Molecular-biology laboratories measure out up to 10 µL at a time and need a fresh, sterile tip for each transfer. They need a lidded bench rack of 96 filter pipette tips, held upright for single-channel and eight-channel pipettes.

The rack must keep out dust, show its contents, and stack without sliding. No tip may leave its place if the closed rack falls over. Laboratories want to keep the box. Replacement tips come in sets of 96, each in its own carton, and a set must go in all at once, untouched.

The maker is a plastics moulder with a clean room. It cannot fill walls under about 0.7 mm, except where an end thins out over 2 mm or less. Its closest band on a bore is +0.03/−0.04 mm.

| Need | Target or limit |
|---|---|
| Volume | 300,000 loaded racks a year |
| Grid | 8 × 12 at 9.0 ± 0.1 mm (ANSI/SLAS 4) |
| Pipette nozzle | 2.7 mm across its end, widening by 1 mm in 16 on diameter |
| Pick-up | 100 N over a line of eight tips, sagging 0.5 mm at most |
| Careless push | 50 N on one tip for a moment, without damage |
| Liquid | 10 µL, readable at 2 and 10 µL; 14 µL drawn by mistake stays below the filter |
| Reach | 22 mm down a 5 mm bore |
| Closed size | at most 130 × 95 × 45 mm |
| Loaded mass | at most 110 g |
| Lid | comes off with under 5 N, yet the rack can be carried by it |
| Sterilising | loaded rack: 25 kGy radiation; kept box: steam at 121 °C |
| Cost | €3.00 a loaded rack, ex works |

# The design

## What the pipette does to the rack

The hardest moment is pick-up. Eight nozzles share 100 N, or 12.5 N a tip, and the push must pass through the rack into the bench. The nozzles sit on one rigid head, so a line that sags leaves its middle tips poorly sealed. A careless user may also put 50 N on one tip.

The other demands pull against each other. The lid must hold the rack's weight but come off easily, and the tips must stand firmly but lift out freely.

## A kept box and a deck that changes

Holes moulded into the base would save a piece. Refilling would then mean moving 96 tips or discarding the box. I put the tips in a separate deck instead, which drops into an open base. Its flange lies on the base's rim, and the lid stands on the flange.

Base and lid are clear polycarbonate. Polystyrene is cheaper and as clear, but softens near 100 °C, below the steam. The deck is replaced with the tips and never steamed, so cheaper polypropylene serves. The plain grade can turn brittle after 25 kGy, so deck and tips are moulded in one stabilised for radiation. It is dark red, against which the pale tips show.

Box walls are 1.4 mm. The two box pieces weigh about 55 g together; at 2 mm they would weigh 78 g and take the rack to about 119 g, over the limit.

The height adds up from the bench: 2.0 mm to the top of the stepped floor, 3.3 mm of air, a 31 mm tip, 2.0 mm of air at the outer tips, a 1.4 mm lid and a 0.6 mm stacking panel. That is 40.3 mm. The panel enters a recess under the next base with 0.25 mm of play a side.

## Holding the lid without a latch

A hinge and catch would fit within the 95 mm width, but add tool detail and a part that wears, and leave the lid standing beside the pipette. A lap joint between lid and base would split the 1.4 mm wall thickness between two lips of less than 0.7 mm once there is any play, which the shop cannot fill more than 2 mm deep.

So the deck locates both. Eight upright ribs on its upper wall measure 115.0 mm across the box's length, where the lid's opening is 114.7 mm. Each springs the lid's wall out by 0.15 mm. I put the wall's stiffness at about 8 N/mm a rib and friction at 0.25, which gives 8 × 0.15 × 8 × 0.25 = 2.4 N. The rack below the lid weighs 0.7 N.

Eight lower ribs grip the base nearer its stiff corners, at an estimated 18 N/mm each. The same 0.15 mm would hold with 5.4 N, but 0.09 mm of moulding scatter a side could bring that down to about 2 N. The tightest lid pulls with almost 4 N, and would bring the deck up with it and spill the tips. The lower ribs therefore grip by 0.25 mm and hold with 8 × 18 × 0.25 × 0.25 = 9 N. The loosest deck keeps 8 × 18 × 0.16 × 0.25 = 5.8 N, so the lid should come away first. The price is a firmer pull on an empty deck, up to about 12 N, and a firmer push on the flange of a full one. There the ribs' slope adds to the friction, so I expect about 20 N, and up to 27 N on the tightest deck. Both are short, as the ribs grip in full only over the 0.6 mm under the flange and slope back below. Both sets have sloping ends that lead the pieces together.

## Keeping a line of eight level

A bare 1.5 mm deck top would fail. Taken as a strip 112 mm wide and 73.7 mm long, with polypropylene at 1,400 MPa, it sags 5 × 100 × 73.7³ / (384 × 1,400 × 31.5) = 12 mm.

Ribs 10.3 mm deep therefore cross under the top, five one way and three the other, between every second line of holes. One rib with its 18 mm of top has a second moment of about 320 mm⁴, ignoring the holes, and would sag 1.2 mm alone. The crossing ribs share the load with its neighbours, and I estimate 0.44 mm.

The ribs are 0.8 mm thick at their free edge and about 1.2 mm at the top, thinner than the top itself, to limit sink marks.

## How a tip stands in its hole

A tapered body resting in a tapered hole would wedge: a 1° slope is far below the friction angle, and the deck would lift with the tips. Instead, eight ribs round the tip's collar land square on the deck. The 4.3 mm neck hangs in a 4.6 mm hole.

Under 50 N the rib ends bear on about 8 × 0.50 × 0.70 = 2.8 mm², or 18 MPa. Polypropylene yields at about 32 MPa, so the tip stands a momentary push.

## From nozzle to point

The tip's length is a chain: 8 mm of mouth and socket, 1 mm between nozzle stop and filter, 3 mm of filter, and 19 mm of liquid space. That space holds 16.7 µL. At 10 µL the liquid stands 2.9 mm below the filter. Fine steps outside mark 2 and 10 µL.

The filter is a bought water-repelling plug of porous polyethylene, 2 mm across. Its seat tapers from 1.92 to 1.86 mm, so it wedges by 0.08 to 0.14 mm.

The cone's wall is about 0.7 mm, the shop's least, and thins to a 0.9 mm point over the last 2 mm. The orifice is 0.35 mm.

## Sealing on a bead

A socket that matched the nozzle's taper would touch along its whole length and be stiff, so small differences between tips would unbalance the eight forces. I set the socket back and leave one round bead, 2.72 mm in bore, in the plain neck below the collar ribs.

The nozzle touches it 1.3 mm above the stop. At an estimated 27 N/mm, 12.5 N carries it 0.46 mm further and stretches the neck by 0.03 mm. A harder push ends on the ledge, still 1 mm above the filter.

## Tools for 29 million tips

Everything but the filter is injection moulded, in tools that open straight without slides. Base, lid and deck have 1° to 2° of draft on their outer walls. The openings between the deck's legs widen downward, so they release too.

A year needs 28.8 million tips. With 32 cavities and a planned 5 s cycle, that is 900,000 shots or 1,250 hours. The hours for the other mouldings and for pressing in the filters are still to be worked out. The tip narrows outside from mouth to point. Inside, only the bead must spring over the core pin, by 0.075 mm on 2.72 mm, or 3%; polypropylene bears about 5%. The gate is in the rim, away from the seal.

## From carrier to closed box

Tips stand in steel carriers while their filters are pressed in, so that the push does not load the deck. The deck goes into the base, the filter tips drop into the deck, and the lid follows. Every move is from above.

## Check against the brief

**Met.**
- The grid is 8 × 12 at 9 mm as drawn; the ±0.1 mm is to be measured on mouldings.
- Closed size is 118.1 × 82.1 × 40.3 mm over the flange, within 130 × 95 × 45 mm.
- Piece by piece, base and lid 55, deck 24, and tips with filters 17 make 96 g, under the 110 g limit.
- Overdraw room is 16.7 µL, for 14 µL.
- The tip reaches 25.5 mm below its collar and is at most 4.3 mm wide there, for 22 mm down a 5 mm bore.
- Refills go in as one set, and racks stack, the panel stopping any slide after 0.25 mm.

**To be changed or tested.**
- Sag has little margin: an estimated 0.44 mm against 0.5 mm. A calculation of the whole deck, holes included, must confirm it before release; if it doesn't, the ribs must be deeper.
- The level marks at 2 and 10 µL are steps of only 0.06 mm, so users must try how well they read.
- A 50 N push gives 18 MPa in the tip's collar ribs and must not be a lasting load. The bending stress in the deck top round the loaded hole is still to be worked out, and needs a trial.
- In a fallen rack the lid stops the tips after 2.0 to 2.6 mm, with their bodies still in the holes. Whether friction keeps the lid on through the knock needs a tip-over test.
- The lid's grip is 2.4 N as drawn, but 0.09 mm of moulding scatter a side moves it between about 1 and 4 N. The loosest deck holds with 5.8 N, more than the tightest lid. Both figures rest on estimated wall stiffness, so both pulls must be measured on mouldings, and so must the push that seats a full refill, with its tips standing in it. The loosest lid has only about 0.3 N to spare over the rack's weight, which a jerk or creep in storage can use up. Carrying by the lid is therefore not shown, and the lid's ribs need more grip or closer moulding.
- The seal must be leak-tested on the target pipettes. The shop's bore band is 0.07 mm wide, but a bore just 0.03 mm wider meets the nozzle 0.48 mm later, which uses up the 0.46 mm travel of a 12.5 N push. Cavities must be matched more closely than that, or the neck made softer; how closely has to be worked out together with the sag.
- Repeated steaming needs a trial of the box.
- Fitness after 25 kGy isn't shown: the stabilised grade has yet to be specified, and irradiated racks tried for brittleness and yellowing.

**Not costed.** Mouldings, filters, assembly and radiation must be priced before the €3.00 can be called met. It is served by the loose lid, straight-pull tools, a standard filter, and polycarbonate only in the pieces that are kept.

**Still open.** The 0.7 mm wall makes the tip 1.75 mm wide only 2 mm above its point, so it will not enter a narrow gel well; the buyer must be asked whether users load gels. The points hang 2.7 mm below the deck's legs, so a loaded refill must go from carton to base without being stood on the bench. The legs must grow by more than that 2.7 mm to keep the points clear. The lid keeps out dust but is not airtight.

design.py (build123d, millimetres) builds the pieces and their assembly, and ends with product, the parts list, where each made piece names the folder of its shop programs. Its other words: bodies: what moves as one, the first standing still; joins: how the copies of a body hold; joints: a tree, each at 0 in the pose drawn; after: joints that move first; holds_by: the pair that keeps a setting, or hand, or load; loose: taken away before the rest moves; order: each copy with the way it comes from, and how far; show: about six seconds of the product at work; comes_out: pulls right out; carries: the load of its use; yearly: how many are made in a year; spec: the ratings, loads, sizes and flows of such a product; tolerances: datums, sizes and fits that matter, by piece.

FILE: design.py
"""Rack of 96 filter pipette tips, 10 uL: a clear base and lid, a refill deck, the tips and their filters."""
from math import pi, radians, tan

from build123d import *


PITCH, COLUMNS, ROWS = 9, 12, 8  # ANSI/SLAS 4 well positions, which multichannel pipettes follow
PLAY = 0.25  # a side, from the deck's skirt to the base
GRIP, NUB_GRIP = 0.15, 0.25  # a side: the deck's ribs spring the walls of lid and base outward, and hold both by friction

# Base and lid
BOX_L, BOX_W, BOX_R, ROOM_R = 117.5, 81.5, 2.4, 1.3  # at the rims; corners outside and inside
WALL, EDGE_R, INSIDE_R = 1.4, 1, 0.5  # inside radius
BASE_H, BASE_DRAFT = 19, 1.5
LID_H, LID_DRAFT = 19.3, 2
PANEL_L, PANEL_W, PANEL_R = 100, 63.5, 3  # the lid's panel enters a recess under a base stacked on it
PANEL_H, PANEL_DRAFT = 0.6, 30

# Deck, from the underside of its flange
FLANGE_OUT, FLANGE_T = 0.3, 1.4
DECK_L, DECK_W, DECK_R, DECK_H = 112.5, 76.5, 2, 11.8
DECK_DRAFT, DECK_EDGE_R = 1, 0.6
STEP, STEP_H = 0.2, 3  # the top of the wall is set in
SKIRT_H, LEG_H, LEG_L, LEG_SLOPE = 4.4, 11, 9, 42
GUIDE_X, GUIDE_Y = 30.5, 21.5  # ribs that centre and grip the lid, two a side
GUIDE_T, GUIDE_H, GUIDE_LEAD, GUIDE_LEAD_H = 1.1, 6, 1.1, 4
NUB_X, NUB_Y = 45, 27  # low ribs on the legs, near the base's stiff corners, so that the lid comes off first
NUB_T, NUB_LEAD, NUB_LEAD_H = 1.2, 0.9, 3.8  # full grip only just under the flange
FOOT_LEAD, FOOT_LEAD_H = 0.6, 2.5  # a bevel outside the feet leads them over the base's rim
DECK_WALL, TOP_T, SKIRT_DRAFT = 1.4, 1.5, 0.5  # the draft is inside
RIB_T, RIB_DRAFT, RIB_ROOT_R, RIB_EVERY = 0.8, 1, 0.3, 2  # crossing ribs under the top, at every second row and column
HOLE_PLAY = 0.15  # a side, round the tip's neck

# Tip, from its point
TIP_L, COLLAR_H, TIP_DRAFT = 31, 5.5, 1
RIM_D, RIM_H = 5.8, 0.8
BAND_D, BAND_H = 5.3, 3.4
FINS, FIN_D, FIN_DRAFT = 8, 5.7, 0.5  # the collar's ribs, on whose ends the tip stands
MOUTH_D, MOUTH_H = 4.3, 2.5  # depth
TIP_WALL, FIN_T = 0.7, 0.8
POINT_D, POINT_H = 0.9, 2  # the wall runs out to the point over the longest bevel that the shop fills
ORIFICE_D, STEM_BORE, STEM_H = 0.35, 0.5, 6
CONE_TOP = 19  # stem and cone hold 16.7 uL under the filter
MARKS_UL, MARK_STEP = (2, 10), 0.06  # level marks: fine steps round the cone
FILTER_D, FILTER_H = 2, 3  # the porous plug's free size
SEAT_LOW_D, SEAT_HIGH_D = 1.86, 1.92  # the taper in which the plug is wedged
# The socket takes the usual 10 uL nozzle, 2.7 across its end and tapered 1:16, which has no formal standard
SOCKET_TAPER, SOCKET_H, LEDGE = 1 / 16, 8, 0.2  # the ledge at its end keeps the nozzle 1 off the filter
SEAL_D, SEAL_Z, BEAD, BEAD_H = 2.72, 24.6, 0.05, 0.8  # a round bead seals, in the plain neck under the ribs
NECK_D = 4.3  # in the deck's hole

# Outlines in plan: length, width, corner radius
BOX = (BOX_L, BOX_W, BOX_R)
ROOM = (BOX_L - 2 * WALL, BOX_W - 2 * WALL, ROOM_R)
PANEL = (PANEL_L, PANEL_W, PANEL_R)
DECK = (DECK_L, DECK_W, DECK_R)
SKIRT_L, SKIRT_W = BOX_L - 2 * (WALL + PLAY), BOX_W - 2 * (WALL + PLAY)
SKIRT = (SKIRT_L, SKIRT_W, DECK_R)

WELLS = GridLocations(PITCH, PITCH, COLUMNS, ROWS).locations
SHOULDER_Z = TIP_L - COLLAR_H
TIP_Z = BASE_H + DECK_H - SHOULDER_Z
LID_Z = BASE_H + FLANGE_T
FILTER_TOP, LEDGE_Z = CONE_TOP + FILTER_H, TIP_L - SOCKET_H


def drafted(outline, grow, z, height, draft):
    """A block on an outline that is grown by so much a side; it narrows from z, upward or downward."""
    length, width, radius = outline
    with BuildPart() as block:
        with BuildSketch(Plane.XY.offset(z)):
            RectangleRounded(length + 2 * grow, width + 2 * grow, radius + grow)
        extrude(amount=abs(height), dir=(0, 0, height), taper=draft)
    return block.part


def edges_at(part, z):
    return part.edges().filter_by_position(Axis.Z, z - 0.01, z + 0.01)


def make_base():
    with BuildPart() as base:
        add(drafted(BOX, 0, BASE_H, -BASE_H, BASE_DRAFT))
        fillet(edges_at(base, 0), EDGE_R)
        add(drafted(ROOM, 0, BASE_H, WALL - BASE_H, BASE_DRAFT), mode=Mode.SUBTRACT)
        fillet(edges_at(base, WALL), INSIDE_R)
        # the floor steps up over the stacking recess
        for grow, z, mode in ((PLAY + WALL / 2, WALL, Mode.ADD), (PLAY, 0, Mode.SUBTRACT)):
            add(drafted(PANEL, grow, z, PANEL_H, PANEL_DRAFT), mode=mode)
            fillet(base.edges(Select.LAST).filter_by(Plane.XY), INSIDE_R)
    return base.part


def make_lid():
    with BuildPart() as lid:
        add(drafted(BOX, 0, 0, LID_H, LID_DRAFT))
        fillet(edges_at(lid, LID_H), EDGE_R)
        add(drafted(ROOM, 0, 0, LID_H - WALL, LID_DRAFT), mode=Mode.SUBTRACT)
        fillet(edges_at(lid, LID_H - WALL), INSIDE_R)
        # raised stacking panel
        for grow, z, mode in ((0, LID_H, Mode.ADD), (-WALL / 2, LID_H - WALL, Mode.SUBTRACT)):
            add(drafted(PANEL, grow, z, PANEL_H, PANEL_DRAFT), mode=mode)
            fillet(lid.edges(Select.LAST).filter_by(Plane.XY), INSIDE_R)
    return lid.part


def rib_bars(grip, x, y, thickness, height, draft, lead, lead_h):
    """Two bars each way across the deck, whose round ends stand out of its wall as gripping ribs with a lead-in."""
    bars = []
    for span, offset, angle in ((BOX_L - 2 * (WALL - grip), y, 0), (BOX_W - 2 * (WALL - grip), x, 90)):
        with BuildPart() as bar:
            for z, back in ((0, 0), (height - lead_h, 0), (height, lead)):
                lean = z * tan(radians(draft))
                with BuildSketch(Plane.XY.offset(z)):
                    SlotOverall(span - 2 * (lean + back), thickness - 2 * lean)
            loft(ruled=True)
        bars += [Rot(Z=angle) * Pos(Y=side * offset) * bar.part for side in (-1, 1)]
    return bars


def deck_cells():
    """The rooms under the deck's top, one for every four tips, that leave crossing ribs between them."""
    with BuildPart() as cells:
        with BuildSketch():
            Rectangle(DECK_L - 2 * DECK_WALL, DECK_W - 2 * DECK_WALL)
            with GridLocations(RIB_EVERY * PITCH, 0, COLUMNS // RIB_EVERY - 1, 1):
                Rectangle(RIB_T, DECK_W, mode=Mode.SUBTRACT)
            with GridLocations(0, RIB_EVERY * PITCH, 1, ROWS // RIB_EVERY - 1):
                Rectangle(DECK_L, RIB_T, mode=Mode.SUBTRACT)
        extrude(amount=DECK_H - TOP_T, taper=RIB_DRAFT)
    return [cell.fillet(RIB_ROOT_R, edges_at(cell, DECK_H - TOP_T)) for cell in cells.solids()]


def make_deck():
    with BuildPart() as deck:
        # stepped wall and flange
        add(drafted(DECK, -STEP, 0, DECK_H, DECK_DRAFT))
        fillet(edges_at(deck, DECK_H), DECK_EDGE_R)
        add(drafted(DECK, 0, 0, DECK_H - STEP_H, DECK_DRAFT))
        add(drafted(BOX, FLANGE_OUT, 0, FLANGE_T, DECK_DRAFT))
        # guides for the lid, and nubs for the base
        with Locations((0, 0, FLANGE_T)):
            add(rib_bars(GRIP, GUIDE_X, GUIDE_Y, GUIDE_T, GUIDE_H, LID_DRAFT, GUIDE_LEAD, GUIDE_LEAD_H))
        add(rib_bars(NUB_GRIP, NUB_X, NUB_Y, NUB_T, SKIRT_H, BASE_DRAFT, NUB_LEAD, NUB_LEAD_H), rotation=(180, 0, 0))
        # skirt, bevelled at the feet and cut back between the corner legs
        add(drafted(SKIRT, 0, 0, -LEG_H, BASE_DRAFT))
        feet = deck.faces().sort_by(Axis.Z)[0]
        chamfer(feet.edges(), FOOT_LEAD, FOOT_LEAD_H, reference=feet)
        add(drafted(SKIRT, -DECK_WALL, -LEG_H, LEG_H, SKIRT_DRAFT), mode=Mode.SUBTRACT)
        for plane, side in ((Plane.XZ, SKIRT_L), (Plane.YZ, SKIRT_W)):
            with BuildSketch(plane), Locations((0, -LEG_H)):
                Trapezoid(side - 2 * LEG_L, LEG_H - SKIRT_H, LEG_SLOPE, align=(Align.CENTER, Align.MIN))
            extrude(amount=BOX_L, both=True, mode=Mode.SUBTRACT)
        add(deck_cells(), mode=Mode.SUBTRACT)
        # holes, narrowing downward like the tips
        with BuildSketch(Plane.XY.offset(DECK_H)), Locations(*WELLS):
            Circle(NECK_D / 2 + HOLE_PLAY)
        extrude(amount=TOP_T, dir=(0, 0, -1), taper=TIP_DRAFT, mode=Mode.SUBTRACT)
    return deck.part


def level(microlitres):
    """Radius and height of the surface of so much liquid in the tip's cone."""
    stem = pi / 12 * STEM_H * (ORIFICE_D**2 + ORIFICE_D * STEM_BORE + STEM_BORE**2)
    taper = (SEAT_LOW_D - STEM_BORE) / (CONE_TOP - STEM_H)
    d = (STEM_BORE**3 + 12 / pi * taper * (microlitres - stem)) ** (1 / 3)
    return d / 2, STEM_H + (d - STEM_BORE) / taper


def socket(z, offset=0):
    """Radius and height of a point on the socket's taper, or so far outside it."""
    return (SEAL_D + SOCKET_TAPER * (z - SEAL_Z)) / 2 + BEAD + offset, z


def tip_bore():
    """The room in the tip. It widens all the way to the mouth but for the bead, which strips off the core pin."""
    under, over = socket(SEAL_Z - BEAD_H / 2), socket(SEAL_Z + BEAD_H / 2)
    with BuildPart() as bore:
        with BuildSketch(Plane.XZ):
            with BuildLine():
                # stem, cone, filter seat, its lead-in, ledge
                Polyline((0, 0), (ORIFICE_D / 2, 0), (STEM_BORE / 2, STEM_H), (SEAT_LOW_D / 2, CONE_TOP),
                         (SEAT_HIGH_D / 2, FILTER_TOP), socket(LEDGE_Z, -LEDGE), socket(LEDGE_Z), under)
                ThreePointArc(under, socket(SEAL_Z, -BEAD), over)
                # socket and mouth
                Polyline(over, socket(TIP_L - MOUTH_H), (MOUTH_D / 2, TIP_L), (0, TIP_L), (0, 0))
            make_face()
        revolve()
    return bore.part


def make_tip():
    # the outside as (radius, z): point, stem, cone with its level marks, filter seat, neck
    skin = [(POINT_D / 2, 0), (ORIFICE_D / 2 + TIP_WALL, POINT_H), (STEM_BORE / 2 + TIP_WALL, STEM_H)]
    for r, z in map(level, MARKS_UL):
        skin += [(r + TIP_WALL, z), (r + TIP_WALL + MARK_STEP, z)]
    skin += [(SEAT_LOW_D / 2 + TIP_WALL, CONE_TOP), (SEAT_HIGH_D / 2 + TIP_WALL, FILTER_TOP),
             socket(LEDGE_Z, TIP_WALL), (NECK_D / 2, SHOULDER_Z), socket(TIP_L - BAND_H, TIP_WALL)]
    with BuildPart() as collar:  # rim, band and ribs, from the mouth
        for diameter, height in ((RIM_D, RIM_H), (BAND_D, BAND_H)):
            with BuildSketch():
                Circle(diameter / 2)
            extrude(amount=height, taper=TIP_DRAFT)
        for n in range(FINS // 2):
            with BuildSketch():
                Circle(FIN_D / 2)
                Rectangle(RIM_D, FIN_T, rotation=n * 360 / FINS, mode=Mode.INTERSECT)
            extrude(amount=COLLAR_H, taper=FIN_DRAFT)
    with BuildPart() as tip:
        with BuildSketch(Plane.XZ):
            Polygon((0, 0), *skin, (0, TIP_L - BAND_H), align=None)
        revolve()
        with Locations(Location((0, 0, TIP_L), (180, 0, 0))):
            add(collar.part)
        add(tip_bore(), mode=Mode.SUBTRACT)
    return tip.part


def make_filter():
    with BuildPart() as plug:
        Cylinder(FILTER_D / 2, FILTER_H, align=(Align.CENTER, Align.CENTER, Align.MIN))
    return plug.part


if __name__ == "__main__":
    tip, plug = make_tip(), make_filter()
    assembly = Compound(children=[
        Location((0, 0, 0)) * make_base(),  # Base-1
        Location((0, 0, BASE_H)) * make_deck(),  # Deck-1
        *[well * Location((0, 0, TIP_Z)) * tip for well in WELLS],  # Tip
        *[well * Location((0, 0, TIP_Z + CONE_TOP)) * plug for well in WELLS],  # Filter
        Location((0, 0, LID_Z)) * make_lid(),  # Lid-1
    ])

UP = [0, 0, 1]
LID_LIFT, TIP_LIFT, DECK_LIFT = 60, 32, 20
NUMBERS = range(1, len(WELLS) + 1)
PICKED, RESTING = NUMBERS[:ROWS], NUMBERS[ROWS:]  # an eight-channel pipette takes the first column
MIDDLE = NUMBERS[len(WELLS) // 2:][:ROWS]
product = {
    "name": "Pipette tip rack with 96 filter tips",
    "yearly": 300000,
    "pieces": {
        "Base": {"folder": "base", "material": "PC", "finish": "clear"},
        "Deck": {"folder": "deck", "material": "PP", "finish": "#5e1a1e plastic"},
        "Tip": {"folder": "tip", "material": "PP", "finish": "translucent white plastic"},
        "Filter": {"bought": "porous sintered PE filter plug 2 x 3, hydrophobic", "material": "porous HDPE",
                   "finish": "white plastic", "grams": 0.006},
        "Lid": {"folder": "lid", "material": "PC", "finish": "clear"},
    },
    "bodies": {
        "base": ["Base-1"],
        "deck": ["Deck-1", *[f"{piece}-{n}" for n in RESTING for piece in ("Tip", "Filter")]],
        "lid": ["Lid-1"],
        **{f"tip {n}": [f"Tip-{n}", f"Filter-{n}"] for n in PICKED},
    },
    "joins": [*[[f"Tip-{n}", "Deck-1", "rests"] for n in RESTING],
              *[[f"Filter-{n}", f"Tip-{n}", "press"] for n in NUMBERS]],  # wedged in the taper
    "joints": [
        {"name": "refill", "type": "slide", "on": "base", "moves": "deck", "at": [0, 0, BASE_H], "axis": UP,
         "range": [0, DECK_LIFT], "comes_out": True, "holds_by": ["Deck-1", "Base-1"]},
        {"name": "open", "type": "slide", "on": "deck", "moves": "lid", "at": [0, 0, LID_Z], "axis": UP,
         "range": [0, LID_LIFT], "loose": True, "holds_by": ["Lid-1", "Deck-1"]},
        # a tip is also free to turn in its hole
        *[{"name": f"pick {n}", "type": "slide", "on": "deck", "moves": f"tip {n}",
           "at": list(WELLS[n - 1].position + (0, 0, BASE_H + DECK_H)), "axis": UP,
           "range": [0, TIP_LIFT], "after": {"open": LID_LIFT}, "comes_out": True} for n in PICKED],
    ],
    "order": [
        {"put": ["Base-1"]},
        {"put": ["Deck-1"], "from": UP, "travel": DECK_LIFT},
        # the tips stand in a steel carrier while their filters are pressed in, and a gripper racks them
        {"group": "filter tips", "steps": [
            {"put": [f"Tip-{n}" for n in NUMBERS]},
            {"put": [f"Filter-{n}" for n in NUMBERS], "from": UP, "travel": 20}]},
        {"put": ["@filter tips"], "from": UP, "travel": TIP_LIFT},
        {"put": ["Lid-1"], "from": UP, "travel": 25},
    ],
    "show": [
        {"move": {"open": LID_LIFT}, "seconds": 1.2},
        {"move": {f"pick {n}": TIP_LIFT for n in PICKED}, "seconds": 1.2},
        {"move": {f"pick {n}": 0 for n in PICKED}, "seconds": 0.8},
        {"move": {"refill": DECK_LIFT}, "seconds": 0.9},  # an empty deck comes out and a full one goes in
        {"move": {"refill": 0}, "seconds": 0.9},
        {"move": {"open": 0}, "seconds": 1.2},
    ],
    "carries": [{"on": [f"Tip-{n}" for n in MIDDLE], "newtons": 100}],  # eight nozzles pressed home
    "tolerances": {
        "Tip": {"datums": [[RIM_D / 2 - 0.3, 0, TIP_L]],  # close bands on the filter's seat, the seal and the orifice
                "features": [{"at": [(SEAT_LOW_D + SEAT_HIGH_D) / 4, 0, CONE_TOP + FILTER_H / 2], "size": [-0.04, 0.03]},
                             {"at": [0, 0, SEAL_Z], "d": SEAL_D, "size": [-0.04, 0.03]},
                             {"at": [0, 0, 0.2], "d": ORIFICE_D, "size": [-0.04, 0.03]}]},
    },
    "spec": {
        "size": [118, 82, 40],
        "grams": 96,
        "loads": [{"on": f"Tip-{MIDDLE[ROWS // 2]}", "newtons": 50, "way": [0, 0, -1]}],  # one nozzle pressed hard, for a moment
        "flows": [{"of": "air", "bar": 0.1, "in": list(WELLS[0].position + (0, 0, TIP_Z + POINT_H)),
                   "out": list(WELLS[0].position + (0, 0, TIP_Z + TIP_L - 4)), "bore": 0.3}],
    },
}
